**Kick-off: driverless vending vehicle**

Our customer runs unattended food sales on campuses and business parks. It wants a small self-driving vehicle that brings chilled packed meals to people and sells them at the kerb with no staff present. We plan 500 a year.

**Selling**
- At least 24 lines of packs, up to 80 mm wide and 150 mm high, kept at 8 °C or below when it is 30 °C outside.
- Customers serve themselves from one side. The goods stay locked in if the supply fails.
- The depot must be able to exchange the whole vending body.

**Vehicle**
- Payload 450 kg; no more than 700 kg empty.
- Within 3.0 m long, 1.2 m wide and 2.1 m high, to suit gates and half a parking bay.
- 50 km/h on the level, a 15% ramp fully laden, and 80 km between batteries.
- Turning circle 8 m between kerbs; ground clearance 120 mm.
- Stops from 50 km/h within 40 m, laden, on a dry road.
- Touching anything with either end, or losing the supply, must bring it to a stop.
- 72 V traction supply and a 5 kW drive, to match the customer's chargers and permits.
- One person exchanges the battery at the kerb in two minutes, without lifting it.
- Outdoor use all year, rain and road salt; IP55.
- Number plates of 520 x 110 mm at both ends.

**Cost**
Works cost of 30,000 dollars at most, with all tooling written off over the first 1,000 vehicles.

**Means**
We are a small-series vehicle maker with our own machining, sheet metal, welding, plastics and assembly shops. Suppliers near us cast, forge, mould, extrude, heat-treat and coat, and make electronics. Drives, brakes, sensors and computers can be bought.

**Design reasoning**

**What the route asks for**

I budget 550 kg empty, so the laden vehicle weighs 1,000 kg, or 2.5 kN a wheel.

- Ramp: 1,000 x 9.81 x (0.148 + 0.015) = 1.6 kN at the road, or 455 N m on 284 mm tyres.
- Level at 50 km/h: about 235 N of drag and rolling, or 3.3 kW.
- Stopping in 40 m: 13.9² / 80 = 2.4 m/s², or 2.4 kN.

**1. Open doors instead of dispensing machines**

Dispensing from 28 lanes would take a drive for each, or a moving picker, and a delivery path. The cost aim rules that out. Instead a buyer pays at a screen, a door is released, and two cameras count what is taken. Two glazed doors open on four trays of seven lanes, each 89 mm clear. Each door is held by a 350 N permanent magnet that lets go only when energised, so a dead supply leaves it shut. A keyed cam locks it out of hours.

**2. A vending body that slides out sideways**

Lifting the body out would need an open roof and a crane. Mine slides in from the side away from the customers, on 2 mm PET strips. Two stops form a V that centres it, and six M10 bolts hold it from below. One plug brings power and data. Walls have 25 mm of foam, and a phenolic door frame keeps the cold lining off the outer case. The loss is about 6.6 m² x 1.3 W/m²K x 22 K = 190 W, for a cooler that draws 180 W.

**3. The battery lies flat between the axles**

Four 19.2 V, 140 Ah modules give 10.8 kWh, or 134 Wh for each of 80 km. The cells alone weigh 76 kg, so nobody can lift the pack. Upright in the nose it would also sit higher and load the front wheels more. Laid flat, the case is 760 x 900 x 120 mm with its lid and fits between the 300 mm sill and the road, with 150 mm left under its ribs. It rolls in and out on two tracks, and its plug meets a blind-mating socket. Two keyed, sprung bolts hold it; when they aren't held back, they also catch it at 60 and 310 mm of travel.

**4. An aluminium frame**

Steel in the same sections weighs 2.9 times as much and would break the 700 kg limit. Steel of equal mass would have walls of 1.0 to 1.4 mm, in road salt and under welded brackets. So the frame is welded aluminium, mostly 6061-T6 box section and plate. The two main rails are 40 x 80 x 4 mm. Payload, vending body and battery, some 6.7 kN spread over the 1.73 m wheelbase, give 720 N m a rail: 720,000 / 17,800 = 40 MPa, or 81 MPa in a 2 g bump. I allow 115 MPa beside welds for single bumps; fatigue is still open.

**5. One geared motor on a rigid rear axle**

Two hub motors would each have to make 228 N m directly, inside the wheels. One 65 N m motor does it through gears: 65 x 10 x 0.96 = 625 N m peak against 455. The level at 50 km/h takes 3.3 / 0.96 = 3.4 of the motor's 5 kW; the ramp exceeds the rated 230 N m, so it is for minutes, not hours. At 50 km/h the motor turns at about 4,700 rpm. Motor, reducer and differential are one bought unit. Each rear hub runs on its own double-row bearing, so the half shafts carry torque and their nut's pull, but no bending. Three trailing links and a lateral rod guide the axle.

**6. Front wheels that turn 39 and 30 degrees**

With the steering rack on the frame, a rigid front axle would steer itself in bumps. Double wishbones 230 mm long and tie rods of 231 mm swing nearly alike. The outer wheel runs on a radius of 1.73 / sin 30° = 3.46 m. Turning the wheels at a standstill takes an estimated 130 N m each, so about 2.4 kN at the rack when they point straight ahead. At full lock the steering arms' levers are about 50 and 110 mm: 130 / 0.05 + 130 / 0.11 = 3.8 kN. The bought rack gives 2.6 kN rated and 5 kN peak, so full lock at a standstill is for moments only.

A kerb strike puts 480 N m into the stub axle: 480,000 / (π x 29³ / 32) = 200 MPa in the bearing seat and about 330 in its fillet. That is about the yield of S355, so the axle is 42CrMo4. This steel hardens beside a weld, so it is bolted into the welded knuckle.

**7. Brakes that need no supply**

An electric pusher works a tandem cylinder and has its own capacitors. At its rated 1.5 kN the 19 mm cylinder makes 5.3 MPa. Two 30 mm pistons then press with 7.5 kN. At a friction of 0.35 on both faces of the disc and a radius of 102 mm that is 534 N m a front wheel, or 3.8 kN at the road from the front alone. Rear lines are limited to 20 bar, so the front wheels lock first. Contact strips at both ends and a stop button open both channels of a stop loop, which cuts the drive and sets the brakes.

**8. Skins for 500 a year**

The body has 13 different formed skins. Injection moulds at an assumed 200,000 dollars each would add 2,600 dollars to each of the first 1,000 vehicles. Thermoforming needs one-sided moulds. In return the skins need draft, generous radii and trimmed edges. The ASA roof is 2.3 m long and outgrows the frame by about 6.5 mm over 40 K, so it sits on an elastic bead 9 mm thick. The sensor arch's bolts pin the roof 1.5 m from its rear end, so the bead there may be sheared by 6.5 x 1.5 / 2.3 = 4.2 mm. That is 4.2 / 9 = 47% of its thickness, where a 3 mm bead would be sheared by 140%. The adhesive must permit 50%, and its life under such shear is to be tested.

**9. Cables and hoses**

- The 72 V cables run over the equipment floor and straight back to the motor; plus and phase leads are orange.
- Most signal cables follow the main rails. Most roof cables climb behind the front panel and pass slots in the roof bows.
- The motor's case is bonded to the frame.
- Four PTFE hoses form two diagonal circuits.

**Making**

- Frame: sawn box section and laser-cut plate, welded, then powder coated. Holes that must line up are drilled or reamed after welding.
- Wishbones, axle halves: S355 tube, plate and turned rings, welded. Links: S355 tube, tapped at both ends.
- Hubs, stub axles, half shafts: turned. The hubs' flanges have 1 mm chamfers, as square edges could cut hands.
- Wheels: gravity die cast A356, then milled; the volume pays for a die, not for a pressure die. Their square edges could cut hands too, so they are brushed round by 0.5 mm before painting.
- Battery case, vending body, trays: mostly laser-cut and bent 5052 sheet.
- Bought: transaxle, rack, dampers, ball joints, brakes, cells, door hinges and slides, cooler, sensors, computer.

**Assembly**

1. Weld and coat the frame.
2. Fit rack, upper wishbones, dampers and knuckles, then the lower wishbones with their anti-roll bar.
3. Build the rear axle aside and hang it.
4. Fit brakes, electrical units, and the power and control harnesses.
5. Fit liners, skirts, bumpers and lamps; bond the roof, bolt on the sensor arch and lay the body's harnesses.
6. Build the vending body aside, slide it in, bolt it and plug it in.
7. Fit hoops, headers, screen and end panels, then wheels and battery.

For service the front panel comes off after two screws, and each skirt after four.

**Check against the brief**

The changes this text calls for aren't in the model below yet; all of them hold up its release.

| Target | Verdict |
|---|---|
| 24 lines, 80 x 150 mm | met: 28 lanes, 89 mm clear, levels 231 mm apart |
| 8 °C at 30 °C | to be tested; little in hand: sun, lamp and open doors add to the 190 W, and the supplier must first state the cooler's cold output |
| Self-service from one side | met: doors, screen and scanner are all on the right |
| Locked without supply | **missed** in selling hours: a door holds only against some 350 N at its handle, and a strong adult pulls harder; a sprung latch that only current draws must replace the magnet and be tested |
| Exchangeable body | **missed** as it stands: six bolts and a plug, reached with the front panel off, free it, but it can slide out only on to a table at the strips' height, which isn't part of this design and must be added |
| Payload 450 kg | chassis sized for it; **missed** in this fit-out, whose tray slides take 4 x 60 = 240 kg; each pair must take 450 / 4 = 113 kg and its tray, with racks and tipping checked for that, and an interlock must let out only one tray at a time behind each door, as four full ones could tip the vehicle |
| 700 kg empty | met on paper: 550 kg budgeted, though pieces and wire add up to an estimated 610 kg, which would raise the laden mass in the sums above by 6%; to be weighed |
| 3.0 x 1.2 x 2.1 m | met: 2.60 x 1.05 x 1.86 m, over strips, screen and lidar |
| 50 km/h | met by calculation |
| 15% ramp | met on peak torque; how long the motor stands it is to be tested |
| 80 km | to be tested: the road takes 235 N x 80 km = 5.2 of 10.8 kWh; losses, hills and a day's cooling are to be worked out |
| 8 m circle | met: about 7 m |
| 120 mm clearance | met at rest: 145 mm, under the steering motor; about 100 mm with the front springs fully compressed |
| 40 m stop | met by calculation; to be tested |
| Stop on touch | **missed** for things that begin higher than 220 mm, above the contact strips; only sonars, cameras and lidar watch there; contact strips must cover both ends up to the roof, and their places between lamps and cameras be worked out |
| Stop on lost supply | to be tested |
| 72 V, 5 kW | met by the drive; the pack's 24 cells charge at about 88 V, and the customer must be asked whether its chargers give that |
| Battery change | **missed** as it stands: there is no lifting only with a trolley at the height of the tracks, which isn't part of this design; two minutes: to be tested. The trolley must be added, hook on, and alone free a new catch at 310 mm, as a pack whose bolts are held back can roll out and fall |
| IP55 | to be tested |
| Rain and road salt | not shown: zinc-plated steel screws sit in aluminium, and their joints need a salt-spray test |
| Plates 520 x 110 | met: seats of 534 x 124 mm at both ends |
| 30,000 dollars | not costed; open doors, thermoformed skins and bought drives serve it, but a priced parts list must come before release |

Trade-offs; those that name a change or test stay open until then:

- There is no anti-lock system.
- The battery bolts are watched by one channel of the stop loop, not both; a second contact in each must open the other.
- Two cables pass cut plate edges within 0.4 mm and need care in fitting; more ties must hold them far enough off for edging on the plates, or they may chafe through.
- The wear strips hang on a thin bond, to be tested by repeated body changes.
- Fatigue lives, above all of the frame's welds, have yet to be worked out on an assumed duty; loads measured on a first vehicle must confirm it.

design.py (build123d, millimetres) builds the pieces and their assembly, and ends with product, the parts list, where each made piece names the folder of its shop programs. Its other words: bodies: what moves as one, the first standing still; joins: how the copies of a body hold; joints: a tree, each at 0 in the pose drawn; stops: copies that meet at the end of a range; loops: pins that close a linkage; couples: gears, screws, belts and cables; rolls: how it runs on the floor; springs: their two ends; order: each copy with the way it comes from, and how far; show: about six seconds of the product at work; along: threaded on before the wire is fixed; carries: the load of its use; yearly: how many are made in a year; spec: the ratings, loads, sizes and flows of such a product; drives: what moves each axis; tools: tool points with their payload; harnesses: wires and cables with their ends, holds and runs, cut to length. Part 1 of 7:

FILE: design.py
"""Driverless vending vehicle. The nose points to -y and the selling side to -x.

Body, frame and cargo box are drawn from the vehicle's datum, on the floor midway between the axles.
Running gear, trays and bought units are drawn about their own origins.
"""
from collections import namedtuple
from functools import cache
from math import atan2, cos, degrees, hypot, radians, sin, sqrt, tan

from build123d import *


X, Y, Z = Vector(1, 0, 0), Vector(0, 1, 0), Vector(0, 0, 1)
CUT, KEEP = Mode.SUBTRACT, Mode.INTERSECT
BOTH = (-1, 1)
RIGHT, LEFT = BOTH
FRONT, REAR = BOTH
LOWER, UPPER = BOTH
FAR = 2000
ALL = (-FAR, FAR)

# ---- Main sizes
AXLE_Y, WHEEL_X, TYRE_R, TYRE_W = 865, 430, 284, 135
HALF_WIDTH, BELT_Z, SILL_Z, BUMPER_Z = 485, 688, 300, 225
WALL, GAP, BOND = 3, 4, 0.2
BEAD, ROOF_BEAD = 3, 9  # the elastic bonds of the large plastic skins, which grow in the sun; the roof's may be sheared by 4.2
GASKET_T, GASKET_W, GASKET_GAP, SEAM_SEAL_W = 6, 10, 4.2, 4.8  # soft foam is squeezed by 30%, and rubber by 17%
UPPER_Z = BELT_Z + GAP
SKIN_IN = HALF_WIDTH - WALL

# ---- Upper body: three arcs (y, z) on the centre line, and the section that runs along them
NOSE_LINE = ((-1308, 500), (-1208, 970), (-1060, 1420))
ROOF_LINE = (NOSE_LINE[2], (100, 1497), (1195, 1425))
TAIL_LINE = (ROOF_LINE[2], (1256, 1050), (1280, 500))
NOSE_R, TAIL_R = 290, 360
CROWN, CROWN_X, CROWN_TURN_X, HOOP_R = 15, 385, 320, 70
PANEL_X = HALF_WIDTH - HOOP_R
HOOP_DEPTH, ROOF_SEAM_Z = 105, 1320
BROWS = {FRONT: (1064, 1420), REAR: (1154, 1396)}  # face y, top z
BROW_HALF, BROW_LEAN, BROW_R, PAD_R, PAD_TAPER, BLEND_R = 215, 3, 25, 24, 55, 16
PLINTHS = ((-900, 1458), (900, 1468))  # y, top z
PLINTH_D, FIN_Y, FIN_Z, FIN_PAD = 156, 480, 1497, (80, 190, 36)
CAMERA_Z, BRAKE_LAMP_Z = 1383, 1359
NOSE_CATCH, NOSE_CATCH_ZS, NOSE_BARB = (24, 4), (780, 1010, 1240), 1.5  # foot, thickness
NOSE_FOOT, NOSE_RAKE, NOSE_SQUEEZE = (120, 15), 11.5, 1  # width, height; the lean of its face; how far the foam strips give

# ---- Lower body: plans (z, half width, half length)
PLANS = ((190, 489, 1262), (470, 498, 1287), (UPPER_Z, 494, 1281))
CORNER_R, FLANK_R, SHOULDER_R, BUMPER_TAPER, TRIM_X = 85, 2500, 14, 9, 470
BUMPER_SEAM_Y = 1000
ARCH_R, FLARE_R, FLARE_X, FLARE_DRAFT = 325, 348, 510, 1 / 15
FLARE_FOOT = (440, 735, 500)  # x, y of its centre, radius
SCOOP_FLOOR, SCOOP_HALF = ((450, 385), (478, 575)), 390  # x, z of its lower and its upper edge; half the length of the lower
SCOOP_SLOPE, SCOOP_R = 37, 20
BAND_Z, BAND_R = 535, 70
LAMP_X, LAMP_Z, LAMP_SEAT_Y, LAMP_POCKET_D = 335, 608, 1250, 108
PLATE_SIZE, PLATE_Z, PLATE_Y = (520, 110), 305, 1284
SONAR_D, END_SONAR, SIDE_SONAR, CORNER_SONAR = 22, (360, 455), (562, 604), (-1065, 662)
NOSE_SONARS = ((105, 495, 1286), (225, 410, 1280))  # x, z, and how far out the skin lies
TAIL_COVER, SEAM = (524, 400, 20), (3, 1)  # width, lower edge, corner; its seam is a groove
END_SONAR_D, LAMP_D, LAMP_NECK_D, BAND_CAMERA_Z, STEM_D, STEM_LENGTH = 44, 88, 30, 642, 16, 14
CAP_D, CAP_T, CAP_AT = 90, 4, (1130, 596)
SKIN_AT = {"cap": 493, "corner sonar": 494, "side sonar": 496, "end sonar": 1276, "camera": 1283}  # how far out the skin lies there

# ---- Sensor arch
ARCH_Y, ARCH_TOP_Z, ARCH_FOOT_Z = -285, 1785, 1484
ARCH_FOOT_X, ARCH_TOP_X, ARCH_LEG_R, ARCH_KNEE_R = 374, 112, 900, 110
ARCH_WIDTHS, ARCH_DEPTH, ARCH_EDGE_R, ARCH_BED = (240, 160), 34, 10, 0.5

ARCH_PAD_X, ARCH_PAD = 340, (80, 262, 24)
CORE_T, CORE_TOP, CORE_KNEE, CORE_FLAT, CORE_LEG = 3, 73, (76, 38), 6, (852, 22.1)  # half of the flat top; (radius, angle)
ARCH_BOLT_X, ARCH_BOLT_PITCH, ARCH_FOOT = 351.2, 40, (20, 70, 10)
ARCH_CABLE = (352, ARCH_Y - 70)
LIDAR_D, LIDAR_H, LIDAR_SEAT = 103, 72, (80, 50)

# ---- Flat covers, doors and screen
DOOR_END_Y, DOOR_Z, DOOR_H, DOOR_T = 978, 964, 536, 2
BAY_Y = DOOR_END_Y + GAP
HEADER_Z = DOOR_Z + DOOR_H / 2 + GAP
HINGE_X, HINGE_Y, HINGE_PITCH, HINGE_H, DOOR_SWING = 479, 973, 400, 60, 100
DOORS = [Pos(-HINGE_X, end * HINGE_Y, DOOR_Z) * Rot(90 - 90 * end, 0, 0) for end in BOTH]
HINGES = [door * Pos(Z=end * HINGE_PITCH / 2) for door in DOORS for end in BOTH]
WINDOW_Y, WINDOW, WINDOW_R, GLASS_LAP, GLASS_T = 560, (650, 460), 30, 12, 3
HANDLE_Y, HANDLE, KEYHOLE_Z = 160, (30, 120), -44
CAM, CAM_BITE, CAM_RAMP, CAM_PLAY = (35, 24, 5), 17, (6.5, 2), 4  # reach, width, thickness
DOOR_FOAM, HINGE_PLATE, DOOR_INNER = 19, (46, 56), (8, 942, 528)  # inner leaf: from y, to y, height
DOOR_SEAL, DOOR_SEAL_WALL, DOOR_SEAL_INSET, DOOR_SEAL_VENT_D = (11, 4.3), 0.8, 7, 2  # width and height as fitted; its middle, from the leaf's edge
DOOR_XS = [HINGE_X - HALF_WIDTH + x for x in (0, DOOR_T, DOOR_T + DOOR_FOAM, 2 * DOOR_T + DOOR_FOAM)]  # faces of its layers, from the hinge
STILE, LEAF_T, LEAF_H = (8, 20, 520), 2.5, 120  # the bar to which the hinges are screwed, and their leaves
STILE_X, STILE_Y = DOOR_XS[1] + STILE[0], DOOR_INNER[1] - HINGE_Y + STILE[1] / 2
SCREEN, SCREEN_Y, SCREEN_Z, SCREEN_DEPTH, SCREEN_T, VESA_Z = (540, 320), -40, 1490, 48, 3, 1560
SCREEN_BACK = Plane((-HALF_WIDTH, SCREEN_Y, SCREEN_Z), x_dir=Y, z_dir=-X)
BUTTON_AT, SCANNER_AT, BUTTON_D, SCANNER = (-790, 1272), (-865, 1272), 22, (36, 46)
SPEAKER_AT, SPEAKER_D, GRILLE_RINGS, GRILLE_PITCH, GRILLE_HOLE_D = (-1052, 870), 116, 4, 12.5, 8
STOP_AT, STOP_D = (1090, 1000), 22.5  # the stop button, on the left side
SCREEN_CABLE, SCREEN_CABLE_D = (SCREEN_Y, 1356), 24
COVER_SCREW_D, COVER_SCREW_LENGTH, COVER_STUD_LENGTH = 6, 10, 16
COVER_SCREWS = ((1030, 712), (1155, 712), (1030, 1000), (1135, 1000), (1002, 1265))
COVER_STUDS = ((-1030, 712), (-1140, 712), (-1060, 990), (-1002, 1170))  # behind the front covers

# ---- Frame
TUBE, RAIL, FLAT_TUBE, LIGHT_TUBE = (40, 40, 3), (40, 80, 4), (40, 20, 3), (30, 30, 3)  # width, height, wall
PLATE_T, RIB_T, SHELF_T = 8, 6, 5
DECK_Z = 690
RAIL_TOP = DECK_Z - TUBE[1]
RAIL_LOW = RAIL_TOP - RAIL[1]
RAIL_X, RAIL_END = 150, LAMP_SEAT_Y - WALL - RIB_T
FRAME_X = SKIN_IN - RIB_T
EDGE_X = FRAME_X - TUBE[0] / 2
SIDE_RAIL_END, END_BEAM_Y, END_BEAM_X = 1180, 1220, 425
BAY_BEAM_Y, MODULE_BOLT_Y, REAR_DAMPER_Y = 480, 966, 795
BAY_END, BAY_TOP = BAY_BEAM_Y + RAIL[0] / 2, SILL_Z + RAIL[1]
DECK_BEAM_YS = (-MODULE_BOLT_Y, -BAY_BEAM_Y, 0, BAY_BEAM_Y, MODULE_BOLT_Y)
MODULE_BOLT_XS, CRUSH_TUBE, CRUSH_HOLE_D = (-290, 0, 290), (17.2, 2.9), 17.5
FLOOR_Z = SILL_Z + TUBE[1] + SHELF_T
PARTITION_X, PARTITION_Z = 420, 165
STRUT, STRUT_X, STRIP_Z, STRIP_Y = (40, 40, 4), 135, 210, 1300
PILLAR_X, PILLAR_Y, PILLAR_TOP, TIER_ZS = FRAME_X - LIGHT_TUBE[0] / 2, 1003, 1150, (930, 1135)
HOOP_TUBE_X, HOOP_TUBE_INSET = 404, CROWN + WALL + ROOF_BEAD + LIGHT_TUBE[1] / 2
BOW_X, BOW_YS = HOOP_TUBE_X - LIGHT_TUBE[0] / 2, (-700, 130, 700)
HOOP_TUBE_LIFTS, BOW_SLOT_XS, BOW_SLOT_Z = (2.8, 0.2), (-280, -140, 0, 140, 280), -55
ARCH_BEAM_Z, FLOOR_HOLES, HAND_HOLE = 1441, ((412, 0), (412, -44)), ((1022, 735), (1140, 735), (1100, 950), (1022, 950))
SHELF_Y, SHELF_Z, TIER_SHELF_Z = -1095, RAIL_TOP + SHELF_T, TIER_ZS[0] + LIGHT_TUBE[1] / 2 + SHELF_T
LINER_R, LINER_FLAT, LINER_XS, LINER_SCREW_XS = 300, 70, (325, 476), (-20, 20)
LINER_TOP, LINER_HALF, LINER_FOOT = RAIL_TOP - FLAT_TUBE[1], LINER_R + WALL + LINER_FLAT / 2, (365, 313)  # x, z between the screws at its ends
PANEL_BLOCK, BLOCK_FACE_X, BUMPER_BLOCK_Y = (50, 40, 20), 491.7, 1130
CATCH_YS, CATCH_T, CATCH_JAW, CATCH_BARB = (200, 620, AXLE_Y), 10, 7, 0.8
SILL_BLOCK, SILL_BLOCK_AT, SILL_BLOCK_YS = (15, 30, 12), (484, 304), (145, 435)  # x, z of the middle of its underside

# ---- Wheel, hub and brake: z runs outward from the middle of the tyre
BEAD_R, RIM_R, RIM_HALF, FACE_Z, PARTING_Z, BOLT_SEAT_Z = 202.8, 220, 51, 25, 27, 40  # ETRTO 16 x 4J H2 rim
BEAD_TAPER, BEAD_TOE, HUMP_R, HUMP_Z, WELL_R = 5, 33, 202.5, RIM_HALF - 21, 186
TOE_R = BEAD_R - (RIM_HALF - BEAD_TOE) * tan(radians(BEAD_TAPER))
VALVE_AT, VALVE_D, VALVE_WALL, VALVE_THREAD, BEAD_GRIP = (WELL_R, 0, 8), 11.5, 7.8, 10, 0.6  # ETRTO valve hole
WHEEL_PCD, WHEEL_BORE, SPOKES = 112, 57.1, 6  # 3 x 112 wheel face
BEAD_SEAT = ((HUMP_R, HUMP_Z - 1), (HUMP_R, HUMP_Z + 1), (TOE_R, BEAD_TOE), (BEAD_R, RIM_HALF), (RIM_R, RIM_HALF + 1), (RIM_R, 58))
RIM_OUTSIDE = (*((r, -z) for r, z in reversed(BEAD_SEAT)), (197, -22), (195, -12), (WELL_R, -3), (WELL_R, 19), (200, 25), *BEAD_SEAT)
RIM_INSIDE = ((214, 61), (197, 59), (194, 35), (179, 29), (178, PARTING_Z), (179, -6), (188, -15), (190, -25), (194, -33), (197, -58))
SPOKE_ROWS = ((30, 13, 46, 52), (75, 15, 46, 57), (202, 31, 43, 57))  # radius, half width, edge z, ridge z
SPOKE_ROOM, BOSS_Z = ((0, 0), (182, 0), (182, 26), (198, 32), (200, 70), (0, 70)), 54
BEARING, REAR_BEARING, SHOULDER_D = (29, 53, 37), (42, 75, 37), 46  # double-row wheel bearings
STUB_SHOULDER_D, STUB_FILLET = 40, 3
REAR_BEARING_Z, HUB_NUT_Z, AXLE_TIP_Z, THRUST_WASHER = -52, 18, 46, (52, 12)
FRONT_BEARING_Z = HUB_NUT_Z - BEARING[2]
AXLE_THREAD, RELIEF_D, RELIEF_ZS = 20, 17.7, (16, 21)  # DIN 76 relief
HUB_FLANGE_D, HUB_FLANGE_ZS, HUB_BARREL_D, HUB_NOSE_Z = 136, (8, 20), 66, 42
DISC_D, DISC_ZS, HAT_D = 220, (-15, -5), 148
CALIPER_EARS, WEB_ZS = ((-40, 62), (40, 62)), (-50, -42)
PISTON_DS, LIMITER_LENGTH = {FRONT: 30, REAR: 22}, 32  # with limiters in the rear lines, the front wheels always lock first
KEY, KEY_ZS, KEY_GRIP = (8, 7, 32), (-4, 31 - WHEEL_X), 0.03  # DIN 6885 A, two to a seat, driven into P9 keyways
KEY_FLOOR, HUB_KEYWAY, SHAFT_D, SHAFT_SEAT_D, SHAFT_TIP_X = 8.5, 15.8, 32, 25, 12
CIRCLIP, REAR_CIRCLIP = (56, 2.15), (78, 2.65)  # grooves for DIN 472 53 x 2 and 75 x 2.5

# ---- Suspension and steering
TRAVEL, LINK_TRAVEL = (-50, 48), (-40, 31)  # at a front wheel, and at a rear link; the dampers end it before a tyre meets its liner
STUD_RISE, STUD_END, SHANK_START, SHANK_END, SHANK_D = 28, 53, 32, 60, 20  # ball joint, from the middle of its ball
STUD_D, STUD_TAPER, STUD_SEAT_D, STUD_SEAT_FLANGE = 16, 1 / 8, 20, (34, 5)
BALL_RISE, ARM_LENGTH, CASTER_Y = 108, 230, 6  # 3 degrees of caster
PIVOT_XS = {LOWER: 162, UPPER: 135}  # the steering axis leans in by 7 degrees, and meets the road 16 inside the tyre's middle
PIVOT_HALF, PIVOT_TUBE, BUSH_FLANGE, BUSH_LENGTH, SLEEVE_D, BULKHEAD_T = 121, (32, 4), 3, 30, 20, 12
PIVOT_BOLT = (12, 50)  # one in each end of a sleeve
SHIM = (36, 4)  # at one end of each sleeve; the spacer at its other end gives the caster
SPACER_LENGTH, SLEEVE_HALF = SHIM[1] + 2 * CASTER_Y, PIVOT_HALF - SHIM[1] - CASTER_Y
BUSH_D, BUSH_BORE, SLEEVE_WALL = PIVOT_TUBE[0] - 2 * PIVOT_TUBE[1], SLEEVE_D + 0.25, 4.8
PIVOT_TUBE_HALF = SLEEVE_HALF - BUSH_FLANGE - 0.4
LEG_TUBE, LEG_YS, LEG_START, APEX = (22, 3.5), (92, 33), 12.5, (30, 90, 30)
APEX_X = ARM_LENGTH - SHANK_START - APEX[0]
LEG_ANGLE = degrees(atan2(LEG_YS[0] - LEG_YS[1], APEX_X))
KNUCKLE_HALF, KNUCKLE_RIB_Y, LUG_REACH = 35, 26, 23
STUB_D, STUB_PLAY, STUB_ROOT_R, STUB_SINK = 24, 0.05, 0.8, 1  # the stub axle's pilot in the knuckle's web, and the countersink that clears its root
STUB_COLLAR, STUB_FLATS, STUB_SLEEVE = (58, 8), 50, (35, 15)  # diameter, length
STUB_NUT_Z = WEB_ZS[0] - STUB_SLEEVE[1]
WEB_HALF, RIB_EDGE_Z = BALL_RISE - STUD_RISE - PLATE_T, WEB_ZS[0] - 19
STEER_BALL, RACK_BALL_X, RACK_Y, RACK_Z, RACK_TRAVEL = (338, 108), 108, 85, 223, 59  # turns the inner wheel 39 degrees and the outer 30
RACK_HALF, PINION_D, PINION_Y = 85, 16, -20.2
STEER_ARM_T, STEER_EYE_R, SPOT_FACE_D = 15, 25, 35
TIE_ROD_Z = TYRE_R + PLATE_T / 2 + STUD_RISE
TIE_ROD_SPAN = hypot(STEER_BALL[0] - RACK_BALL_X, STEER_BALL[1] - RACK_Y)
DAMPER_LENGTH, DAMPER_LEAN, DAMPER_Y, EYE_W, TAB_DROP, SPRING_SEAT, SPRING = 350, 28.5, 1, 30, 38, 66, (62, 10, 250)  # outer, wire, fitted length
DAMPER_TUBE_END, PISTON_ZS, BUMP_GAP, SPRING_COILS, SPRING_FREE = 215, (120, 140), 35, 12, 295
DROOPS = {FRONT: 35, REAR: 45}  # to the rebound stops; the front ones keep the knuckles off the dampers' eyes at full lock
FRONT_EYE = (RAIL_X + DAMPER_LENGTH * sin(radians(DAMPER_LEAN)), RAIL_LOW - TAB_DROP - DAMPER_LENGTH * cos(radians(DAMPER_LEAN)))
REAR_DAMPER_X, REAR_EYE_Z = 286, RAIL_TOP - TAB_DROP - DAMPER_LENGTH
LINK_TUBE, LINK_YS, LINK_LOW_Z, LINK_TOP_Z = (28, 5), (560, 860), 194, 424
LINK_PLATE_X = REAR_DAMPER_X - EYE_W / 2 - PLATE_T
PANHARD_X, PANHARD_PLATE_Y = 215, 775
PANHARD_HANGER_T, PANHARD_FACE_D = 12, 38  # the spot face leaves the stud's seat room for the frame's welding error
# Anti-roll bars: they add at least 28 and 18 kN m/rad to the springs' 21, so the laden body leans about 6 degrees a g
BAR_D, BAR_BEARING, BAR_BOLT_PITCH = 24, (30, 76, 20), 50
BAR_BEND_RS = {FRONT: 55, REAR: 85}  # the bends begin beside the bearings, and keep each bar from walking sideways
DROP_LINK, DROP_BALL_D, DROP_STUD, LINK_BLOCK = 94, 18, (20, 18), 30  # stud: from its ball to its collar, and its thread
BAR_Y = RAIL_END - TUBE[0] - BAR_BEARING[2]
DROP_FEET = {FRONT: (343, -AXLE_Y - CASTER_Y - APEX[1] / 2 - DROP_STUD[0], TYRE_R - BALL_RISE), REAR: (REAR_DAMPER_X, AXLE_Y + 62, TYRE_R + 75)}
FRONT_BAR_X, FRONT_BAR_SPLAY, DROP_LEANS = 185, 47, {FRONT: 8, REAR: 0}
DROP_HEADS = {end: (x - DROP_LINK * sin(radians(DROP_LEANS[end])), y, z + DROP_LINK * cos(radians(DROP_LEANS[end]))) for end, (x, y, z) in DROP_FEET.items()}

# ---- Drive axle, from the middle of the differential
CASE_HALF, AXLE_TUBE, AXLE_FLANGE_D, AXLE_PCD, BEARING_HOUSE_D, BEARING_HOUSE_ZS = 55, (60, 4), 116, 92, 88, (-73, -6)
TUBE_PILOT = (AXLE_TUBE[0] - 2 * AXLE_TUBE[1] - 0.3, 8)  # centres flange and bearing housing in the tube, for welding
REAR_SEAT_D, BORING_STOCK = REAR_BEARING[1] - 0.04, 0.45  # P7; the stock is bored out of the weldment
COUNTER_AT, MOTOR_AT = (92, 39), (160, 22)
GEARS = ((17, 53, 2), (19, 61, 2.5))  # pinion teeth, wheel teeth, module
CASE_SPIGOT_D, GEAR_ROOM = 48, 40
MOTOR_D, MOTOR_LENGTH, TERMINAL_RISE, LUG_T, HOLD_BRAKE = 165, 190, 105, 1.5, (125, 45)

# ---- Battery, about the middle of its underside
PACK, PACK_Z, PACK_T, PACK_TRAVEL = (760, 900, 118), 170, 3, 700
PACK_LEDGE, PACK_RIB_XS, BUSBAR_HUMP = (25, 6), (-240, -110, 110, 240), (14, 22)
LEDGE_X, LEDGE_Y = ((size - PACK_LEDGE[0]) / 2 - PACK_T for size in PACK[:2])
CELL_MODULE, CELL_MODULE_AT = (290, 340, 100), (175, 250)
CELL_POLE, LID_T, BUSBAR, MANAGER = (110, -150, 70), 2, (25, 3), (180, 100, 30)
POLE_XS = [i * CELL_MODULE_AT[0] + j * CELL_POLE[0] for i in BOTH for j in BOTH]
TRACK_Z, TRACK_PLAY, ROLLER_D, ROLLER_XS = 235, 3, 30, (-330, -165, 0, 165, 330)
RUNNER, RUNNER_END, RUNNER_LEAD, PLUG_Z, PLUG_HOLE = (30, 8), 385, (40, 12), 60, (64, 36)
LATCH_D, LATCH_BITE, LATCH_TRAVEL, LATCH_BODY, LATCH_NOSE, LATCH_KEY_X = 10, 18, 22, 26, (6, 6), -80  # nose: tip, length
LATCH_X, CATCH_TRAVELS, CATCH_DEPTH = -RUNNER_END - LATCH_D / 2, (60, 310), 11  # the sprung pins catch a loose pack, and stop it before it can tip out
BUFFER, BUFFER_Y = (40, 7), 380
VENT_THREAD, VENT_HEAD, VENT_STEM, VENT_Y = 40, (54, 14), 12, 200

# ---- Cargo box
DOOR_FRAME_X, DOOR_FRAME_T = -458, 4
BOX_XS, BOX_Y, BOX_TOP, BASE_T, SKIN_T, FOAM = (DOOR_FRAME_X + DOOR_FRAME_T, HALF_WIDTH - DOOR_T), 950, 1236, 2.5, 1.5, 25
WEAR_STRIP, STOP_T, BASE_Y, BASE_LEAD, SIDE_FLANGE, BEARER_D = (36, 2), 4, BAY_Y - 5, 22, 22, 30
BAY_LINTEL_Z = BOX_TOP + 8  # the module slides in from the left, with 6 over its screws' heads, 4 below and 4 at each end
CORNER_ANGLE = (20, 2, 490)  # leg, wall, length
BASE_Z = DECK_Z + WEAR_STRIP[1]
BOX_LOW = BASE_Z + BASE_T
ROOM_X, ROOM_Y = BOX_XS[1] - FOAM - SKIN_T, BOX_Y - FOAM - 2 * SKIN_T
ROOM_ZS = (BOX_LOW + FOAM + SKIN_T, BOX_TOP - FOAM - 2 * SKIN_T)
CAM_X, SPINDLE_D = BOX_XS[0] + FLAT_TUBE[1] + HINGE_X, 10  # the back of the keepers, from the hinge
MULLION_Y, MAGNET_Y, MAGNET_Z, MAGNET_D, ARMATURE_T = 214, 62, 994, 40, 5
GOODS_CAMERA, GOODS_CAMERA_AT = (36, 50, 70), (165, 1130)  # y, z
LANES, LANE_PITCH, TRAY_DEPTH, TRAY_T, TRAY_BACK, TRAY_SIDE, TRAY_FENCE, TRAY_PULL = 7, 90, 850, 1.5, 90, 50, 45, 12
TRAY_W = LANES * LANE_PITCH + 14
TRAY_X, TRAY_ZS, TRAY_TRAVEL = 430, (745, 976), 825  # drawn out, the back of a tray reaches the doorway
DIVIDER_YS = [(k - LANES / 2) * LANE_PITCH for k in range(LANES + 1)]
DIVIDER_T, DIVIDER_TABS, DIVIDER_TAB = 1, (-785, -545, -305, -65), 20
DIVIDER_PLAY = 0.2  # at each end, where it is welded
SLIDE, SLIDE_Z, SLIDE_WEBS = (700, 18, 45), 27, (2, 4)  # length, width, height; the webs of the fixed and the moving rail
SLIDE_LEVER, SLIDE_PAD = (100, 2, 12), (25, 8, 20)  # the lock's release lever and its thumb pad: length, width, height
POST, POST_X, POST_HOLE_PITCH, TRAY_RUNNER, RACK_HALF_W = (20, 20, 1.5), 300, 33, (20, 20, 2), TRAY_W / 2 + SLIDE[1]
RACK_X, RUNNER_HALF, RACK_FOOT = 60, 320, (310, 10)
COOLER, COOLER_FLANGE = (300, 340, 300), 20
COOLER_Z = ROOM_ZS[0] + COOLER[2] / 2
MODULE_SOCKET = (-360, 890)  # x, z in the front wall
LIGHT_X, LIGHT_LENGTH = -352, 1700
STAY_FOOT, STAY_PIN, STAY_Z, STAY_T = Vector(-445, 723), Vector(-430, 473), 1189, 3  # 200 N at the open door's edge pull 920 N
STAY_FOOT_LENGTH, STAY_RAIL_LENGTH = 96, 260
STAY_OPEN = ((STAY_FOOT - (-HINGE_X, HINGE_Y)).rotate(Axis.Z, -DOOR_SWING) + (-HINGE_X, HINGE_Y) - STAY_PIN).length

# ---- Electrical units: where each stands, its size, and the pitch of its four screws
Unit = namedtuple("Unit", "at size pitch")
FOOT_T = 5
SWITCHES, KNOB, KNOB_X = ("Main breaker", "Battery switch"), (30, 29), -14  # diameter, length
UNITS = {
    "Motor controller": Unit((-110, 340, FLOOR_Z), (230, 160, 75), (210, 140)),
    "Main breaker": Unit((-380, 130, FLOOR_Z), (80, 130, 165), (60, 110)),
    "Contactor": Unit((-240, 130, FLOOR_Z), (80, 80, 65), (64, 64)),
    "Converter 12 V": Unit((250, 370, FLOOR_Z), (210, 120, 65), (190, 100)),
    "Converter 24 V": Unit((250, 220, FLOOR_Z), (210, 120, 65), (190, 100)),
    "Fuse box": Unit((200, -20, FLOOR_Z), (90, 170, 45), (70, 150)),
    "Standby battery": Unit((-330, -80, FLOOR_Z), (225, 130, 170), (209, 100)),
    "Battery switch": Unit((-380, 250, FLOOR_Z), (80, 80, 165), (60, 60)),
    "Computer": Unit((-120, SHELF_Y, SHELF_Z), (330, 190, 100), (314, 150)),
    "Router": Unit((-150, -1055, TIER_SHELF_Z), (200, 110, 45), (184, 60)),
    "Text panel": Unit((0, -1137, TIER_SHELF_Z), (670, 36, 130), (654, 20)),
}
CABINET, CABINET_T, CABINET_LIP = (220, 280, 85), 2, 18
CABINETS = (Pos(300, -285, FLOOR_Z), Pos(-68, 0, ROOM_ZS[0]))
GROMMET_D, GROMMET_Z, GROMMET_YS = 32, 50, (-85, 0, 85)
BAY_WALL_Y = BAY_BEAM_Y - RAIL[0] / 2 - CABINET_T
WALL_HOLES = {  # x, z
    FRONT: {"steering": (70, 403), "rack bus": (-70, 403), "computer bus": (-195, 560), "computer": (191, 608), "module": (-191, 630), "body": (109, 590), "camera": (109, 630), "right hose": (-105, 500), "left hose": (-15, 500)},
    REAR: {"U": (-110, 400), "V": (-70, 400), "W": (-30, 400), "bond": (-295, 400), "resolver": (-245, 400), "holding brake": (-191, 608), "body": (109, 590), "camera": (109, 630), "right hose": (-191, 500), "left hose": (105, 500)},
}
BOARD, BOARD_HOLE_D, STANDOFF_D, STANDOFF_H = (100, 140, 1.6), 3.2, 4.2, 12
BOARD_HOLES = [(i * (BOARD[0] / 2 - 5), j * (BOARD[1] / 2 - 5), 0) for i in BOTH for j in (-1, 0, 1)]
BOARD_PLUG_X, BOARD_PLUG_YS = -35, (-45, 0, 45)
CHASSIS_PINS = {
    "J1": "+FRONT +BODY GND LIN HEAD LEFT RIGHT LOOP2 RETURN1 -",
    "J2": "+12V GND CANH CANL CONTACTOR HOLD +12V' GND' WAKE ARMED RETURN +HOLD",  # a prime marks a net's second pin
    "J3": "+REAR +BODY GND LIN TAIL STOP BACKUP ARMED RETURN LOOP2 RETURN1 LEFT RIGHT -",
}
VENDING_PINS = {"J1": "+24V 0V VCANH VCANL", "J2": "+LOAD 0V VCANH VCANL LIGHT LOCK DOOR -"}
BRAKE_AT, BRAKE_AXIS_Z, BRAKE_BRACKET_T, BRAKE_STROKE, BRAKE_PORT_XS, BRAKE_PORT_Y = (-230, -330, FLOOR_Z), 70, 4, 30, (75, 130), 26
PORT_RISE, FOOT_W, TIE_HOLE_D, TIE_BRIDGE, TIE_MOUNT = 8, 7, 8, 24, (20, 5)
FLOOR_TIES = {
    "battery": [((280, 110), X), ((90, 100), X), ((-110, 25), X), ((-280, 12), X)],
    "converters": [((-30, 190), X)],
    "standby": [((-110, -60), X)],
    "steering": [((120, -230), Y), ((100, -370), Y)],
    "brake": [((-150, -195), X), ((-280, -200), X)],
    "control": [((75, -285), X), ((-110, -430), X), ((-30, -200), Y), ((-30, 110), Y), ((290, -112), X)],
}
Port = namedtuple("Port", "on by at out")


def port(unit, by, out, u, v):
    """On top of a unit's case at x, y; or in its side, at a place along it and a height."""
    at, (width, length, height), pitch = UNITS[unit]
    spot = (u, v, height) if out.Z else (out.X * (pitch[0] / 2 - FOOT_W), u, v) if out.X else (u, out.Y * length / 2, v)
    return Port(unit, by, Vector(spot) + out * PORT_RISE, out)


STUD, GLAND = "ring M8", "ferrule"
SOCKETS = {"Deutsch 2": (11.4, 16.4), "Deutsch 4": (16, 16.4), "JST XH 9": (25.2, 6)}
BOSSES = {"ring": 20, "ferrule": 20, "M12": 12, "SMA": 6.3}
PORTS = {
    "breaker in": [port("Main breaker", GLAND, -Y, x, 25) for x in (-12, 12)],
    "breaker out": [port("Main breaker", GLAND, X, *spot) for spot in ((-18, 78), (36, 115))],
    "breaker taps": port("Main breaker", "Deutsch 4", X, -30, 140),
    "precharge": [port("Main breaker", "Deutsch 2", X, 36, 148), port("Motor controller", "Deutsch 2", -X, -58, 40)],
    "contactor": [port("Contactor", STUD, Z, 0, y) for y in (-18, 18)],
    "contactor coil": port("Contactor", "Deutsch 2", X, 0, 30),
    "controller in": [port("Motor controller", STUD, Z, x, -62) for x in (-80, -40)],
    "phases": [port("Motor controller", GLAND, Y, WALL_HOLES[REAR][net][0] - UNITS["Motor controller"].at[0], 55) for net in "UVW"],
    "resolver": port("Motor controller", "M12 8", -X, -20, 40),
    "controller bus": port("Motor controller", "Deutsch 4", -Y, 80, 30),
    "converters in": [port(f"Converter {volts} V", "Deutsch 2", -X, -25, 25) for volts in (12, 24)],
    "12 V out": [port("Converter 12 V", STUD, Z, x, -44) for x in (-64, -36)],
    "24 V out": port("Converter 24 V", "Deutsch 4", -X, 25, 35),
    "24 V enable": port("Converter 24 V", "Deutsch 2", -Y, -50, 25),
    "fuse box in": [port("Fuse box", STUD, Z, *spot) for spot in ((-14, 68), (14, 68), (0, 20), (0, -10))],
    "earth": port("Fuse box", STUD, Z, 16, 44),
    "steering fuse": [port("Fuse box", GLAND, -X, y, 27) for y in (-56, -34)],
    "fused": [port("Fuse box", "Deutsch 2", -X, -8, 25), port("Fuse box", "Deutsch 4", -X, 24, 25), port("Fuse box", "Deutsch 2", Z, 0, -60)],
    "standby": [port("Standby battery", STUD, Z, 80, y) for y in (35, -35)],
    "battery switch": [port("Battery switch", STUD, Z, 0, y) for y in (-18, 18)],
    "computer in": port("Computer", "Deutsch 2", X, 40, 30),
    "cameras": [port("Computer", "SMA", X, *spot) for spot in ((-50, 30), (-25, 30), (-54, 66))],
    "front data": [port("Computer", by, X, y, 66) for by, y in (("M12 8", -18), ("M12 8", 18), ("M12 4", 54))],
    "computer bus": [port("Computer", "Deutsch 2", -X, y, 30) for y in (30, -30)],
    "sales data": [port("Computer", by, -X, y, 66) for by, y in (("SMA", -45), ("M12 4", -20), ("Deutsch 4", 15), ("Deutsch 2", 48))],
    "router": port("Router", "M12 8", X, 10, 25),
    "aerials": [port("Router", "SMA", Z, x, 20) for x in (-25, 0, 25)],
    "text": port("Text panel", "M12 4", Y, 240, 80),
    "rack": [Port("Rack housing", GLAND, Vector(-10, y, 4), Z) for y in (-160, -138)],
    "rack bus": Port("Rack housing", "Deutsch 4", Vector(-46, -150, 4), Z),
    "pusher": [Port("Brake pusher", by, Vector(-165, end * 42, BRAKE_AXIS_Z + 29), end * Y) for by, end in (("Deutsch 2", 1), ("Deutsch 4", -1))],
    "manager": [Port("Battery manager", STUD, Vector(70, y, MANAGER[2] + PORT_RISE), Z) for y in (-30, 0)],
    "cell taps": [Port("Battery manager", "JST XH 9", Vector(x, end * 20, MANAGER[2] + PORT_RISE), Z) for x in (-60, 25) for end in BOTH],
}

# ---- Rows of screws: standard, size, length, the way the shanks point, and where the heads bear
Row = namedtuple("Row", "standard d length way heads")
CLEARANCE = {3: 3.4, 4: 4.5, 4.2: 4.5, 4.8: 5.5, 5: 5.5, 6: 6.6, 8: 9, 10: 11, 12: 12.5}
PILOT = {4.2: 3.3, 4.8: 3.8}
THREAD_PITCH = {3: 0.5, 4: 0.7, 5: 0.8, 6: 1, 8: 1.25, 10: 1.5, 12: 1.75, 16: 2, 20: 2.5}
FINE_PITCH, COUNTERSINK_D, ACCESS_D = 1.5, 8.4, 14  # a screw that holds a tube goes in through its far wall


def corners(middle, pitch, z):
    return [(middle[0] + i * pitch[0] / 2, middle[1] + j * pitch[1] / 2, z) for i in BOTH for j in BOTH]


def circle_of(count, d, first=90):
    return [(d / 2 * cos(radians(first + 360 * k / count)), d / 2 * sin(radians(first + 360 * k / count))) for k in range(count)]


BUMPER_LEAN = degrees(atan2(BUMPER_TAPER, PLANS[2][2] - BUMPER_SEAM_Y - 21))
BLOCK_SPOTS = [(side, end * BUMPER_BLOCK_Y, EDGE_X - (BUMPER_BLOCK_Y - BUMPER_SEAM_Y) * tan(radians(BUMPER_LEAN)), side * end * BUMPER_LEAN) for end in BOTH for side in BOTH]  # side, y, x, turn

WHEEL_BOLTS = Row("DIN6921", 12, 35, -Z, [(x, y, BOLT_SEAT_Z) for x, y in circle_of(3, WHEEL_PCD, 0)])
CALIPER_BOLTS = Row("ISO4017", 10, 20, Z, [(x, y, WEB_ZS[0]) for x, y in CALIPER_EARS])
AXLE_BOLTS = Row("ISO4017", 8, 20, -Z, [(x, y, CASE_HALF + PLATE_T - WHEEL_X) for x, y in circle_of(6, AXLE_PCD)])
RACK_BOLTS = Row("ISO4017", 8, 25, -Y, [(i * 110, PIVOT_HALF + BULKHEAD_T, RACK_Z + j * 14) for i in BOTH for j in BOTH])
BAR_BOLTS = Row("ISO4017", 10, 60, Y, [(0, -BAR_BEARING[2], level * BAR_BOLT_PITCH / 2) for level in BOTH])
TRACK_BOLTS = Row("ISO4017", 6, 16, -Y, [(x, BAY_END, TRACK_Z - 30) for x in (-350, 0, 350)])
LID_SPOTS = [(side * LEDGE_X, 108 * k) for side in BOTH for k in range(-4, 5)] + [(104 * (k + 0.5), end * LEDGE_Y) for end in BOTH for k in range(-3, 3)]
LID_SCREWS = Row("ISO7380", 5, 12, -Z, [(x, y, PACK[2] + LID_T) for x, y in LID_SPOTS])
CELL_BOLTS = Row("ISO7380", 6, 12, Z, [p for middle in corners((0, 0), [2 * v for v in CELL_MODULE_AT], 0) for p in corners(middle, (240, 280), 0)])
MANAGER_SCREWS = Row("ISO7380", 5, 10, Z, corners((0, 0), (160, 80), 0))
PULL_SCREWS = Row("ISO7380", 6, 12, -X, [(PACK_T - PACK[0] / 2, end * 60, 70) for end in BOTH])
PLUG_SCREWS = Row("ISO7380", 5, 10, -X, [(PACK[0] / 2, end * 45, PLUG_Z) for end in BOTH])
SOCKET_SCREWS = Row("ISO4762", 5, 10, -X, [(RUNNER_END + RIB_T + FOOT_T, end * 45, PACK_Z + PLUG_Z) for end in BOTH])
UNIT_SCREWS = Row("ISO4762", 5, 10, -Z, [p for u in UNITS.values() for p in corners(u.at, u.pitch, u.at[2] + FOOT_T)])
EARTH_SCREW = Row("ISO4762", 5, 10, -Z, [(335, 24, FLOOR_Z + 1), (-330, 320, FLOOR_Z + LUG_T)])
BOND_SCREW = Row("ISO4762", 6, 12, -X, [(TERMINAL_RISE + LUG_T, -12, 147)])
CABINET_SCREWS = Row("TAPPING", 4.2, 13, -Z, corners((0, 0), (180, 230), CABINET_T))
CABINET_LID_SCREWS = Row("TAPPING", 4.2, 9.5, -Z, corners((0, 0), (160, CABINET[1] + CABINET_LIP + 4), CABINET[2] + CABINET_T))
BOARD_SCREWS = Row("ISO7045", 3, 6, -Z, [(x, y, STANDOFF_H + BOARD[2]) for x, y, z in BOARD_HOLES])
BRAKE_FOOT_SCREWS = Row("ISO4762", 5, 10, -Z, corners((65, 0), (50, 100), BRAKE_BRACKET_T))
BRAKE_BOLTS = Row("ISO4762", 8, 25, -X, [(BRAKE_BRACKET_T + 10, end * 35, BRAKE_AXIS_Z) for end in BOTH])
BLOCK_SCREWS = Row("TAPPING", 4.8, 32, -Z, [(side * x, y, RAIL_TOP + PANEL_BLOCK[2]) for side, y, x, turn in BLOCK_SPOTS])
LINER_ROWS = [Row("TAPPING", 4.8, 13, end * Y, [(LINER_FOOT[0] + x, end * (LINER_HALF - WALL), LINER_FOOT[1]) for x in LINER_SCREW_XS]) for end in BOTH]
SILL_SCREWS = Row("TAPPING", 4.2, 19, Z, [(SILL_BLOCK_AT[0], 0, SILL_BLOCK_AT[1])])
PLATE_SCREWS = Row("TAPPING", 4.8, 16, Y, [(side * 235, -PLATE_Y - 1, PLATE_Z) for side in BOTH])
STRIP_BOLTS = Row("ISO4762", 8, 16, -Y, [(side * RAIL_X, TUBE[2] - RAIL_END, STRIP_Z) for side in BOTH])
FOOT_SCREWS = Row("TAPPING", 4.8, 16, Z, [(side * NOSE_FOOT[0] / 3, -END_BEAM_Y, DECK_Z - TUBE[2]) for side in BOTH])
LAMP_EARS = circle_of(3, 96, -90)
LAMP_SCREWS = Row("ISO7045", 3, 12, Y, [(side * LAMP_X + x, -LAMP_SEAT_Y - 3, LAMP_Z + z) for side in BOTH for x, z in LAMP_EARS])
ARCH_BOLTS = Row("ISO4762", 6, 35, Z, corners((0, ARCH_Y), (2 * ARCH_BOLT_X, ARCH_BOLT_PITCH), ARCH_BEAM_Z + RAIL[0] / 2 - RAIL[2]))
LIDAR_SCREWS = Row("ISO4762", 4, 40, Z, [(x, ARCH_Y + y, ARCH_TOP_Z - ARCH_DEPTH) for x, y in circle_of(3, 64)])
SCREEN_BOLTS = Row("ISO7380", 6, 12, X, [(-HALF_WIDTH - SCREEN_T, SCREEN_Y + y, 1355) for y in (-220, -75, 75, 220)])
VESA_SCREWS = Row("ISO7380", 4, 10, -X, [(-HALF_WIDTH, SCREEN_Y + i * 50, VESA_Z + j * 50) for i in BOTH for j in BOTH])  # VESA 100
MODULE_BOLTS = Row("ISO4017", 10, 60, Z, [(x, end * MODULE_BOLT_Y, RAIL_TOP) for x in MODULE_BOLT_XS for end in BOTH])
SLIDE_SCREWS = Row("TAPPING", 4.8, 13, -Y, [(side * POST_X, SLIDE_WEBS[0], 0) for side in BOTH])
TRAY_SCREWS = Row("TAPPING", 4.2, 9.5, Y, [(x, SLIDE[1] - SLIDE_WEBS[1], 0) for x in (-300, -100, 100, 300)])
TRAY_SLIDES = [Pos(RACK_X - TRAY_X, side * RACK_HALF_W, SLIDE_Z) * Rot(90 + 90 * side, 0, 0) for side in BOTH]
COOLER_SCREWS = Row("TAPPING", 4.8, 13, -X, [(HALF_WIDTH + DOOR_T, end * (COOLER[1] + COOLER_FLANGE) / 2, COOLER_Z + z) for end in BOTH for z in (-130, 0, 130)])
RACK_FEET = [(RACK_X + i * RACK_FOOT[0], end * WINDOW_Y + j * (RACK_HALF_W - RACK_FOOT[1])) for end in BOTH for j in BOTH for i in BOTH]
STAY_FEET = [(STAY_PIN.X, end * STAY_PIN.Y + y) for end in BOTH for y in (-25, 25)]
BEARER_ROWS = [Row("SUNK", 4.2, 38, Z, [(*spot, BASE_Z) for spot in RACK_FEET]), Row("WAFER", 4.2, 38, -Z, [(*spot, BOX_TOP) for spot in RACK_FEET + STAY_FEET])]
FLANGE_ROWS = [row._replace(length=13, heads=[(BOX_XS[1] - 12, end * y, row.heads[0][2]) for end in BOTH for y in (180, 540, 900)]) for row in BEARER_ROWS]
DRAW_SCREWS = Row("ISO7380", 10, 16, -X, [(HALF_WIDTH, end * MODULE_BOLT_Y, BOX_LOW + 20) for end in BOTH])  # eye bolts take their place to draw the module out
STAY_SCREWS = Row("TAPPING", 4.2, 16, -X, [(DOOR_XS[3] + DOOR_T - HINGE_X, y, STAY_Z + 12) for y in (-39, -14, 14, 39)])
MAGNET_SCREWS = Row("ISO7380", 4, 10, X, [(DOOR_FRAME_X, end * MAGNET_Y, MAGNET_Z + end * 32) for end in BOTH])
CAMERA_SCREWS = Row("ISO7380", 4, 10, X, [(-DOOR_FRAME_T, 0, level * 22) for level in BOTH])
GOODS_CAMERAS = [Pos(BOX_XS[0], end * GOODS_CAMERA_AT[0], GOODS_CAMERA_AT[1]) * Rot(90 - 90 * end, 0, 0) for end in BOTH]
HINGE_SCREWS = Row("ISO7380", 5, 10, -Y, [(x, BOX_Y + 3 - HINGE_Y, 0) for x in (38, 62)])
LEAF_SCREWS = Row("ISO7380", 5, 10, -X, [(STILE_X + LEAF_T, STILE_Y, level * 45) for level in BOTH])

HANDLE_SCREWS = Row("ISO7380", 4, 10, -X, [(DOOR_XS[3], HANDLE_Y - HINGE_Y, 40)])
HANDLES = [Pos(0, (end - 1) * HANDLE_Y) * DOORS[1] for end in BOTH]
KEYHOLE = Pos(0, HANDLE_Y - HINGE_Y, KEYHOLE_Z)
POLE_BOLTS = Row("ISO4017", 8, 16, -Z, [(x, end * (CELL_MODULE_AT[1] + CELL_POLE[1]), PACK_T + CELL_POLE[2] + BUSBAR[1]) for x in POLE_XS for end in BOTH])


# ======== Features that many pieces share
def about(middle, size):
    return middle - size / 2, middle + size / 2


def sided(side, *values):
    return tuple(side * v for v in values)


def block(xs, ys, zs, mode=Mode.ADD):
    """A box between limits."""
    with Locations(tuple(sum(span) / 2 for span in (xs, ys, zs))):
        Box(*(abs(b - a) for a, b in (xs, ys, zs)), mode=mode)


def rods(points, way, d, length, mode=Mode.ADD):
    """Cylinders that start at the points and run along way."""
    with Locations(*(Plane(Vector(p), z_dir=way) for p in points)):
        Cylinder(d / 2, length, align=(Align.CENTER, Align.CENTER, Align.MIN), mode=mode)


def bores(points, way, d, depth):
    rods(points, way, d, depth, CUT)


def across(y):
    """The plane of x and z at that y; it faces the nose."""
    return Plane.XZ.offset(-y)


def rounded(plane, middle, size, radius):
    with BuildSketch(plane) as sketch:
        with Locations(middle):
            RectangleRounded(*size, radius)
    return sketch.sketch


def disc(plane, middle, radius):
    with BuildSketch(plane) as sketch:
        with Locations(middle):
            Circle(radius)
    return sketch.sketch


def outline(plane, corners, radius=0):
    """A polygon that faces the way its plane does."""
    corners = list(corners)
    if sum(a[0] * b[1] - a[1] * b[0] for a, b in zip(corners, corners[1:] + corners[:1])) < 0:
        corners.reverse()
    with BuildSketch(plane) as sketch:
        Polygon(*corners, align=None)
        if radius:
            fillet(sketch.vertices(), radius)
    return sketch.sketch


def mirrored(corners):
    """The corners of one half, and those of the other after them."""
    return [*corners, *((-u, v) for u, v in reversed(corners))]


def shrunk(sketch, inset):
    """A sketch of lines and arcs, offset inward."""
    if not inset:
        return sketch
    edges = sketch.face().outer_wire().offset_2d(-inset).edges()
    straight = [(e @ 1 - e @ 0).length > e.length - 1e-6 for e in edges]
    return Face(Wire([Edge.make_line(e @ 0, e @ 1) if line else Edge.make_three_point_arc(e @ 0, e @ 0.5, e @ 1) for e, line in zip(edges, straight)]))


def grown(polygon, by):
    """A polygon, offset outward with sharp corners."""
    return Face(polygon.face().outer_wire().offset_2d(by, Kind.INTERSECTION)) if by else polygon


def ring(diameters, zs, mode=Mode.ADD):
    """A tube along z; diameters: outside, inside."""
    with BuildSketch(Plane.XY.offset(zs[0])) as section:
        Circle(diameters[0] / 2)
        Circle(diameters[1] / 2, mode=CUT)
    extrude(section.sketch, zs[1] - zs[0], mode=mode)


def turned(profile, mode=Mode.ADD):
    """A profile of (diameter, z), revolved about z."""
    revolve(outline(Plane.XZ, [(d / 2, z) for d, z in profile]), Axis.Z, mode=mode)


def hexagon(plane, flats, length, mode=Mode.ADD):
    with BuildSketch(plane) as section:
        RegularPolygon(flats / 2, 6, major_radius=False)
    extrude(section.sketch, length, mode=mode)


def box_section(plane, size):
    with BuildSketch(plane) as section:
        Rectangle(*size[:2])
        Rectangle(size[0] - 2 * size[2], size[1] - 2 * size[2], mode=CUT)
    return section.sketch


def folded(plane, path, thickness, radius):
    """The section of a bent sheet: one face follows the path, and the metal lies to its left."""
    points = [Vector(p) for p in path]
    ways = [(b - a).normalized() for a, b in zip(points, points[1:])]
    lefts = [Z.cross(way) for way in ways]
    other = [p + (a + b) * thickness / (1 + a.dot(b)) for p, a, b in zip(points, lefts[:1] + lefts, lefts + lefts[-1:])]
    with BuildSketch(plane) as section:
        Polygon(*points, *reversed(other), align=None)
        for k in range(1, len(ways)):
            inner, outer = (other[k], points[k]) if ways[k - 1].cross(ways[k]).Z > 0 else (points[k], other[k])
            fillet(section.vertices().sort_by_distance(inner)[0], radius)
            fillet(section.vertices().sort_by_distance(outer)[0], radius + thickness)
    return section.sketch


def corner_relief(thickness):
    return 2 * thickness + 1


def pan(plane, size, thickness, lip=0):
    """A tray folded up from the plane, with relieved corners; the two end walls may have a lip that points outward."""
    (width, length, height), relief = size, corner_relief(thickness)
    sides = mirrored([(-width / 2, height), (-width / 2, 0)])
    ends = mirrored([(-length / 2 - lip, height - thickness), (-length / 2, height - thickness), (-length / 2, 0)] if lip else [(-length / 2, height), (-length / 2, 0)])
    radius = thickness * 1.25
    extrude(folded(Plane(plane.origin, x_dir=plane.x_dir, z_dir=-plane.y_dir), sides, thickness, radius), length / 2 - relief, both=True)
    extrude(folded(Plane(plane.origin, x_dir=plane.y_dir, z_dir=plane.x_dir), ends, thickness, radius), width / 2 - relief, both=True)


def pan_corner(thickness, height):
    """A square bar that is welded into a tray's open corner."""
    with BuildPart() as bar:
        block(*[about(0, corner_relief(thickness))] * 2, (0, height))
    return bar.part


def pan_corners(size, thickness):
    return [Pos(spot) for spot in corners((0, 0), [s - corner_relief(thickness) for s in size], 0)]


def pan_rim(size, thickness, rise, width=GASKET_W):
    """A frame inside a tray's walls: the ledge below the gasket's seat, or the gasket above it."""
    seat, inside = Plane.XY.offset(size[2] - GASKET_GAP), [s - 2 * thickness for s in size[:2]]
    with BuildPart() as rim:
        extrude(rounded(seat, (0, 0), inside, 1) - rounded(seat, (0, 0), [s - 2 * width for s in inside], 3), rise)
    return rim.part


def clearance(row, place=Location()):
    """Holes that the row's screws pass through."""
    screw_holes(row, CLEARANCE[row.d], place)


def tapped(row, place=Location()):
    """Holes that the row's screws bite in."""
    screw_holes(row, PILOT.get(row.d, row.d), place)


def screw_holes(row, d, place):
    with Locations(*(place * seat for seat in seats(row))):
        Cylinder(d / 2, row.length + 3, align=(Align.CENTER, Align.CENTER, Align.MAX), mode=CUT)


def facing(point, z_dir, x_dir=None):
    return Location(Plane(Vector(point), x_dir=x_dir, z_dir=z_dir))


def seats(row):
    return [facing(head, -row.way) for head in row.heads]


def half_turn(sign):
    """Turns what is drawn for the left side or the rear to the right side or the front."""
    return Rot(0, 0, 90 - 90 * sign)


# ======== The skin: solid bodies, from which the panels are cut
@cache
def side_profile(inset=0):
    with BuildSketch(Plane.YZ) as profile:
        with BuildLine():
            for arc in (NOSE_LINE, ROOF_LINE, TAIL_LINE):
                ThreePointArc(*arc)
            Line(TAIL_LINE[2], NOSE_LINE[0])
        make_face()
        for corner, radius in ((NOSE_LINE[2], NOSE_R), (TAIL_LINE[0], TAIL_R)):
            fillet(profile.vertices().sort_by_distance(corner)[0], radius)
    return shrunk(profile.sketch, inset)


def crown_section(plane, inset):
    """Across the body: a crown, a flat land for the bond at each side, and the hoop's radius."""
    both_radii = (CROWN_X**2 + CROWN**2) / (2 * CROWN)
    radius = both_radii * CROWN_TURN_X / CROWN_X
    lean = CROWN_X / both_radii
    turn = ((radius - inset) * lean, (radius - inset) * sqrt(1 - lean**2) - radius)
    land, side = -CROWN - inset, HALF_WIDTH - inset
    with BuildSketch(plane) as section:
        with BuildLine():
            TangentArc((CROWN_X, land), turn, tangent=(-1, 0))
            Line((CROWN_X, land), (PANEL_X, land))
            TangentArc((PANEL_X, land), (side, -CROWN - HOOP_R), tangent=(1, 0))
            mirror(about=Plane.YZ)
            ThreePointArc(turn, (0, -inset), (-turn[0], turn[1]))
            Line((side, -CROWN - HOOP_R), (-side, -CROWN - HOOP_R))
        make_face()
    return section.sketch


@cache
def upper_body(inset=0):
    with BuildPart() as body:
        extrude(side_profile(CROWN + HOOP_R), HALF_WIDTH - inset, both=True)
        for arc in side_profile().edges().filter_by(GeomType.CIRCLE):
            first, last = (arc @ end - arc.arc_center for end in (0, 1))
            plane = Plane(arc @ 0, x_dir=X, z_dir=X.cross(first))
            revolve(crown_section(plane, inset), Axis(arc.arc_center, first.cross(last)), first.get_angle(last))
    return body.part


def brow(end, inset):
    """The pod at each end of the roof, for the camera and the high brake lamp."""
    face, top = BROWS[end]
    height, length = 140, 330
    with BuildPart() as pod:
        plans = []
        for drop in (inset, height):
            half, nose = BROW_HALF + drop * 0.75 - inset * 1.25, face + drop * tan(radians(BROW_LEAN)) - inset
            plans.append(outline(Plane.XY.offset(top - drop), mirrored([(half, end * (face - length)), (half, end * nose)])))
        loft(plans, ruled=True)
        fillet(pod.edges().filter_by_position(Axis.Z, top - height + 1, FAR), BROW_R - inset)
    return pod.part


def mound(land, depth, inset):
    """A pad whose flanks fall away from a flat land, with a rounded edge."""
    out, slope = land.face().normal_at(), radians(PAD_TAPER)
    foot = Face(land.face().outer_wire().offset_2d(depth * tan(slope) - inset / cos(slope))).translate(-out * depth)
    with BuildPart() as pad:
        extrude(foot if foot.normal_at().dot(out) > 0 else -foot, depth - inset, taper=PAD_TAPER)
        fillet(pad.faces().sort_by(Axis((0, 0, 0), out))[-1].edges(), PAD_R - inset)
    return pad.part


@cache
def roof_body(inset=0):
    pads = [((0, FIN_Y), FIN_Z, FIN_PAD), *(((side * ARCH_PAD_X, ARCH_Y), ARCH_FOOT_Z, ARCH_PAD) for side in BOTH)]
    swellings = [brow(end, inset) for end in BOTH]
    swellings += [mound(disc(Plane.XY.offset(top), (0, y), PLINTH_D / 2), 55, inset) for y, top in PLINTHS]
    swellings += [mound(rounded(Plane.XY.offset(top), middle, size, corner), 30, inset) for middle, top, (*size, corner) in pads]
    with BuildPart() as body:
        add(upper_body(inset))
        for swelling in swellings:
            add(swelling)
            fillet(body.edges(Select.NEW), BLEND_R + inset)
    return body.part


def plan(z, half_width, half_length, inset):
    side, nose = half_width - inset, half_length - inset
    corner = (side - BUMPER_TAPER, nose - CROWN * (side / PANEL_X) ** 2)
    with BuildSketch(Plane.XY.offset(z)) as sketch:
        with BuildLine():
            Polyline((corner[0], -corner[1]), (side, -BUMPER_SEAM_Y), (side, BUMPER_SEAM_Y), corner)
            mirror(about=Plane.YZ)
            for end in BOTH:
                ThreePointArc((corner[0], end * corner[1]), (0, end * nose), (-corner[0], end * corner[1]))
        make_face()
        fillet([v for v in sketch.vertices() if abs(v.Y) > BUMPER_SEAM_Y + 1], CORNER_R - inset)
        fillet([v for v in sketch.vertices() if abs(v.Y) < BUMPER_SEAM_Y + 1], FLANK_R - inset)
    return sketch.sketch
